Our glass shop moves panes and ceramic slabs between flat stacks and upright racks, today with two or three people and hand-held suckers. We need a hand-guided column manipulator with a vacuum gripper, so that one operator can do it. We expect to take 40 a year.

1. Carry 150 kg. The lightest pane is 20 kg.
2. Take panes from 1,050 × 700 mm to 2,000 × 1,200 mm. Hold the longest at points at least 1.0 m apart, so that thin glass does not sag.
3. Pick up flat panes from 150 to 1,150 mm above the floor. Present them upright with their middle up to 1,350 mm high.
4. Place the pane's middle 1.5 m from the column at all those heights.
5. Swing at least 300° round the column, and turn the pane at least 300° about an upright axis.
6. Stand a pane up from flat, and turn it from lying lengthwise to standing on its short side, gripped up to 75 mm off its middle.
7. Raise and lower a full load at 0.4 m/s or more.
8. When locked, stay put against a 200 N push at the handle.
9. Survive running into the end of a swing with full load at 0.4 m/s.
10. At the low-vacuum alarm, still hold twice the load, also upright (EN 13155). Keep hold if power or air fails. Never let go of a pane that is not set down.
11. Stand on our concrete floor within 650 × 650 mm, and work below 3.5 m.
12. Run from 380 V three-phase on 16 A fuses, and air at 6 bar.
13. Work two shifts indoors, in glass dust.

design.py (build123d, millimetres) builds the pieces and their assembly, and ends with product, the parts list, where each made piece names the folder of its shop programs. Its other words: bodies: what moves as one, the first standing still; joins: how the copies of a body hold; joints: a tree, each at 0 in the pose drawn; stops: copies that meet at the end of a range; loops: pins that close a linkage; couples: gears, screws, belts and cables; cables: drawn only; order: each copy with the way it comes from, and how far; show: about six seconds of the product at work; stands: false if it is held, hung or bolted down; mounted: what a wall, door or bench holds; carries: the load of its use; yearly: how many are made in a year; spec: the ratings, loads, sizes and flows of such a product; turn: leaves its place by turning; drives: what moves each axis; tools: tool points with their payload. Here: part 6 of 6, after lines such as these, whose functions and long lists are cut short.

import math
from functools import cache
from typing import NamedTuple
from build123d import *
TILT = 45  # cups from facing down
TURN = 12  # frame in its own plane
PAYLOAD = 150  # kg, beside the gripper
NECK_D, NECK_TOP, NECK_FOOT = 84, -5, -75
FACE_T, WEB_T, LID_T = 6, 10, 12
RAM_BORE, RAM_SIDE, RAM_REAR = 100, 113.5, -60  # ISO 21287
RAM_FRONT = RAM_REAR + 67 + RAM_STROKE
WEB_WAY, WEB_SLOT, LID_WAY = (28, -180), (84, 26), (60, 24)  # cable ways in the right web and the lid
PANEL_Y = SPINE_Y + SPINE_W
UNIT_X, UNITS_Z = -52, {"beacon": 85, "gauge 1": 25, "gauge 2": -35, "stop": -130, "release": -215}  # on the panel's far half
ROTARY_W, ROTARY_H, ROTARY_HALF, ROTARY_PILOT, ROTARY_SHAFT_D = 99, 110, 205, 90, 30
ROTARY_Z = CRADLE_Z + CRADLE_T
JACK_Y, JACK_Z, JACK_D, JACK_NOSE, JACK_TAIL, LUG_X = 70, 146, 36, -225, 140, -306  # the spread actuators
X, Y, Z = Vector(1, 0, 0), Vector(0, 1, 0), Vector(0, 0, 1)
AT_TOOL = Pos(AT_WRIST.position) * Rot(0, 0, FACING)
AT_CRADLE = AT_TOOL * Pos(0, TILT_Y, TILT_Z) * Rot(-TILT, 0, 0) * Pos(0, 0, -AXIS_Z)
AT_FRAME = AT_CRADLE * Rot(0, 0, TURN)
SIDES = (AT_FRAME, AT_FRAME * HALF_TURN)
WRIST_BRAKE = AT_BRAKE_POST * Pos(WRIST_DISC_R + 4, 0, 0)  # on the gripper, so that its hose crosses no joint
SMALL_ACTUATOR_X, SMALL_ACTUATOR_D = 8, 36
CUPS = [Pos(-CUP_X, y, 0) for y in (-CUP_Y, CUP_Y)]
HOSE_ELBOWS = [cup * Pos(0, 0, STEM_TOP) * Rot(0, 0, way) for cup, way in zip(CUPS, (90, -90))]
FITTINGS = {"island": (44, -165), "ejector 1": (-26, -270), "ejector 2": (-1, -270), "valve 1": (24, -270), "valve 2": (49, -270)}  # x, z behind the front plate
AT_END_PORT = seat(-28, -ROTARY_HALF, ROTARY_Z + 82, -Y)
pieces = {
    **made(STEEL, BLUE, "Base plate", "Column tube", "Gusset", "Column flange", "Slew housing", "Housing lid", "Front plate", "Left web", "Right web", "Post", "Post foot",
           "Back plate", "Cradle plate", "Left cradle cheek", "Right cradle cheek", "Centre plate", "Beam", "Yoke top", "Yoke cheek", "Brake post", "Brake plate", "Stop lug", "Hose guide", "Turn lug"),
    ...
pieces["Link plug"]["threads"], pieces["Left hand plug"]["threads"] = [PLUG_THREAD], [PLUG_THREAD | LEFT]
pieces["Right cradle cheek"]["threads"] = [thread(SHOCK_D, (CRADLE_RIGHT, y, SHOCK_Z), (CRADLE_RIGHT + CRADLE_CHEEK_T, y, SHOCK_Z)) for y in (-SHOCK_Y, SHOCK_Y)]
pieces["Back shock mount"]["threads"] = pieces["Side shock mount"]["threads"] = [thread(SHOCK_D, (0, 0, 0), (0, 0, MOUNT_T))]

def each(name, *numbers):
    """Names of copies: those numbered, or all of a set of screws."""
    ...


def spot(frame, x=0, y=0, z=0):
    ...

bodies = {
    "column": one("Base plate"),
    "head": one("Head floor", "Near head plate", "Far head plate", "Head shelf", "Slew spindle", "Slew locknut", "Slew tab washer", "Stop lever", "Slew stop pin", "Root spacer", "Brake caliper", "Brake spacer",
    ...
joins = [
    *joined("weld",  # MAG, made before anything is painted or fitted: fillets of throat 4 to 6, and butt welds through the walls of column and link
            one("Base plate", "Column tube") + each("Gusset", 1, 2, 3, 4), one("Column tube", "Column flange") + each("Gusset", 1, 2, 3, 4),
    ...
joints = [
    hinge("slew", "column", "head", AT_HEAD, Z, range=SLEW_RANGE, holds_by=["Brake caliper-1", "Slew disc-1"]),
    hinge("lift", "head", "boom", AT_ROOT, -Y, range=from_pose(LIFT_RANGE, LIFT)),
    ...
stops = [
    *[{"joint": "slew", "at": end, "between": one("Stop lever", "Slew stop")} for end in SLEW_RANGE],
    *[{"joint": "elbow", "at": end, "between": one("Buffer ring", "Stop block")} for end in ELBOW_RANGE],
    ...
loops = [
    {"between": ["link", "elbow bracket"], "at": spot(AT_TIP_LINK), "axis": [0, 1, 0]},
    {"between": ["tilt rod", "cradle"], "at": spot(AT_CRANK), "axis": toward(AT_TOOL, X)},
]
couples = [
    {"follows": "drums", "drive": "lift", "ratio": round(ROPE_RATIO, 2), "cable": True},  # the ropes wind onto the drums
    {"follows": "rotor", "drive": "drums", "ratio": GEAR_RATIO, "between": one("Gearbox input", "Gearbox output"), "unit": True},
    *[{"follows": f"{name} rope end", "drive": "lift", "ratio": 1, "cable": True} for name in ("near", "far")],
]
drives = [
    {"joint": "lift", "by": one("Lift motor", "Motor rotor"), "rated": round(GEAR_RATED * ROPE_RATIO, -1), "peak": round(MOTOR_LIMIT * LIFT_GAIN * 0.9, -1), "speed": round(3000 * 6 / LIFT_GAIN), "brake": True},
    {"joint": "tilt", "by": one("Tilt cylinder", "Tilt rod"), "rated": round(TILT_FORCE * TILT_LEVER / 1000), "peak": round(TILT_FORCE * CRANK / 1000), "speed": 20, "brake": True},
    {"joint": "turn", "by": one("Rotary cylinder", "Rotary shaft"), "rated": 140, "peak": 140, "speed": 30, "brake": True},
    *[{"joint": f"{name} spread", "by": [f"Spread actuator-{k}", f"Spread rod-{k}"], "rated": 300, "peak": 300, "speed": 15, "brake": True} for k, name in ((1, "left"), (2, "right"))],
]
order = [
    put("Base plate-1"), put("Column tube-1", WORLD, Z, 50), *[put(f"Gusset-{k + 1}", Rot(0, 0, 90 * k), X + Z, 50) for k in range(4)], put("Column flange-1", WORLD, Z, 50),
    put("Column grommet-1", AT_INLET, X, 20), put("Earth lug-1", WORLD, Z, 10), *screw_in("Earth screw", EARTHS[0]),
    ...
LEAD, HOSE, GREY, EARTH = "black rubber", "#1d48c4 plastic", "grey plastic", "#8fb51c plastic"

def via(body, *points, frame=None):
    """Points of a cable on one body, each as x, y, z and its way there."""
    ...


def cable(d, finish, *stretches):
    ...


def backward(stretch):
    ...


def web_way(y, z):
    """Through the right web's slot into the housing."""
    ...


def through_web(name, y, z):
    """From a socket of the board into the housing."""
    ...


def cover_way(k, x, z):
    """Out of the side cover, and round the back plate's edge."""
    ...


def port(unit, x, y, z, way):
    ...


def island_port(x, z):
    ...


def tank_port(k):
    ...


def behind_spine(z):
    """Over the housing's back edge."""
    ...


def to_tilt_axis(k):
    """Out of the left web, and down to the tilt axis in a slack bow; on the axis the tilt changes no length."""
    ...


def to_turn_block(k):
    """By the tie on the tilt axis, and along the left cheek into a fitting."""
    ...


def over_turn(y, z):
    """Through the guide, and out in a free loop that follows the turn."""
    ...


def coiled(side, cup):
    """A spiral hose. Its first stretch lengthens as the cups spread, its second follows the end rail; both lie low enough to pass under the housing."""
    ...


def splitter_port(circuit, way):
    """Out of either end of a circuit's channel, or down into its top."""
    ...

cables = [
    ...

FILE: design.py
    cable(6, LEAD, island_port(16, 37.5), via("gripper", (*LID_WAY, NECK_FOOT - LID_T, Z), (*LID_WAY, NECK_FOOT, Z), (88, 22, -48, X), (150, 14, -52, (1, -0.2, 0.1)), (192, -12, -8, (0, -0.5, 1))),
          via("gripper", (SMALL_ACTUATOR_X + SMALL_ACTUATOR_D / 2, 0, 40, -X), frame=AT_TOOL * WRIST_BRAKE)),  # swivel brake
    cable(6, HOSE, port("island", -9, 10, 48, Z), via("gripper", (35, -18, -97, Y)), via("tilt cylinder", (20, RAM_SIDE / 2, RAM_REAR + 12, -Y))),  # tilt
    cable(6, HOSE, island_port(25, -37.5), via("gripper", (69, 13, -228, -Z), (66, -12, -305, (0, -0.3, -1))), via("tilt cylinder", (40, RAM_SIDE / 2, RAM_FRONT - 10, -Y))),
    *[cable(6, HOSE, island_port(x, -22.5), via("gripper", (x + 18, 18 + 7 * k, -200 + 4 * k, (-1, 0, -0.6)), (lane, 8, -290, -Z)),
            to_turn_block(k)) for k, x, lane in ((0, -26, -22), (1, -10, -31))],  # turn
    cable(6, LEAD, via("cradle", (-6, 0, 6, (-1, 0, 0.4)), frame=AT_CRADLE * AT_END_PORT), via("cradle", (-68, -190, ROTARY_Z + 82, Y), (-ROTARY_W / 2, -95, ROTARY_Z + 82, (1, 1.5, 0)))),  # from the one piston's end into the cylinder's side
    cable(6, LEAD, through_web("spread", 0, -31), via("gripper", (55, 26, -248, (-0.6, -0.2, -1)), (10, 14, -300, (-1, -0.2, -0.8))), to_tilt_axis(4), over_turn(0, 7),
          via("cup frame", (-128, 146, 185, (1, 0.2, -0.9)), (-50, 140, 131, X), (85, 138, 150, (1, 0, 0.2)), (128, JACK_Y + JACK_D / 2, JACK_Z, -Y))),  # spread
    cable(6, LEAD, via("cup frame", (-128, JACK_D / 2 - JACK_Y, JACK_Z, (0.5, 1, 0)), (-88, -34, 134, X), (0, -49, 130, X), (78, -8, 132, (0.8, 1, 0)), (128, JACK_Y - JACK_D / 2, JACK_Z, Y))),  # on to the other actuator
    *[cable(6, HOSE, port("island", -33, 9, z, -X), port(f"ejector {k}", -6, 9, 44, -Z)) for k, z in ((1, -10), (2, -35))],  # air to the ejectors
    *[cable(8, HOSE, port(f"ejector {k}", 0, y, -44, -Z), port(f"ejector {k}", 25, y, -70, X), port(f"valve {k}", 0, y, -44, Z)) for k, y in ((1, 7), (2, 18))],  # from each ejector to its valve
    *[cable(6, HOSE, port(f"valve {k + 1}", 0, 26, -2, Y), via("gripper", (FITTINGS[f"valve {k + 1}"][0] - 10, 14, -248, Z), (45 + 15 * k, 30 - 8 * k, -182, (1, 0, 0.5))), backward(web_way(4 - 8 * k, 6)),
            cover_way(0, 8 * k - 4, 0), via("gripper", (80 + 8 * k, 188 + 14 * k, -120, Z)),
            via("gripper", (68, 198, -70, -X)) if k else via("gripper", (62, 186, -58, (-1, 0, 0.4))) + behind_spine(-52), tank_port(k)) for k in (0, 1)],  # from each valve to its tank
    *[cable(4, LEAD, port(f"valve {k + 1}", 0, 44, -20, Y), via("gripper", (FITTINGS[f"valve {k + 1}"][0] + 11, 8, -270, Z), (FITTINGS[f"valve {k + 1}"][0] + 11, 8, -222, (0.2, 0.1, 1))), backward(web_way(4 - 8 * k, -8)),
            cover_way(0, 8 * k - 4, 7), via("gripper", (92 + 5 * k, 200 + 5 * k, -110, (-0.1, 0, 1)), (56, 190, -30 - 13 * k, (-1, 0, 0.4))), behind_spine(-25 - 13 * k),
            via("gripper", (UNIT_X, PANEL_Y - 16, UNITS_Z[f"gauge {k + 1}"], Y))) for k in (0, 1)],  # from the cup side of each valve to its gauge
    *[cable(8, HOSE, port(f"valve {k + 1}", 0, 26, -37, Y), via("gripper", (FITTINGS[f"valve {k + 1}"][0] - 26, 2 * k, -322 - 14 * k, (-1, 0, -0.4))), to_tilt_axis(2 + k), over_turn(10 * k - 5, -4), splitter_port(k, -Z))
      for k in (0, 1)],  # the two vacuum circuits; each holds two cups on a diagonal
    cable(8, HOSE, splitter_port(0, -X), via("cup frame", (-185, 102, 150, (-1, -0.3, 0.7)), (-210, 66, 178, (-0.3, -1, 0.1))), coiled(0, 1)),
    cable(8, HOSE, splitter_port(1, -X), via("cup frame", (-168, 104, 168, (-0.3, -1, 0.4)), (-185, 10, 178, (-0.3, -1, 0))), coiled(0, 0)),
    cable(8, HOSE, splitter_port(0, X), via("cup frame", (-50, 95, 132, X), (158, 99, 132, X), (190, 60, 132, (0.4, -1, 0))), coiled(1, 1)),
    cable(8, HOSE, splitter_port(1, X), via("cup frame", (-50, 130, 139, X), (160, 128, 139, X)), coiled(1, 0)),
]

product = {
    "name": "Column manipulator with vacuum gripper",
    "yearly": 40,
    "pieces": pieces, "bodies": bodies, "joins": joins, "joints": joints, "stops": stops, "loops": loops, "couples": couples, "drives": drives, "cables": cables, "order": order,
    "tools": [{"on": "Centre plate-1", "at": spot(AT_FRAME), "payload_kg": PAYLOAD}],
    "stands": False, "mounted": ["Base plate-1"],
    "show": [
        {"move": {"tilt": -TILT, "turn": -TURN, "lift": -8, "left spread": 150, "right spread": 150}, "seconds": 1.2},
        {"move": {"lift": 35}, "seconds": 1.2},
        {"move": {"tilt": 90 - TILT, "slew": 50, "elbow": 70}, "seconds": 1.6},
        {"move": {"turn": 90 - TURN, "swivel": 60, "lift": 15}, "seconds": 1.4},
        {"move": {"slew": 0, "lift": 0, "elbow": 0, "swivel": 0, "tilt": 0, "turn": 0, "left spread": 0, "right spread": 0}, "seconds": 1.6},
    ],
    "carries": [{"on": each("Cup back", 1, 2, 3, 4), "newtons": round(9.81 * PAYLOAD, -1)}],
    "spec": {
        "grams": 499000,
        "volts": 380, "watts": 3000,
        "flows": [{"of": "air", "bar": 0.85, "in": spot(SIDES[0] * CUPS[0], z=12), "out": spot(SIDES[0] * HOSE_ELBOWS[0], x=19, z=17), "bore": 6}],
    },
}
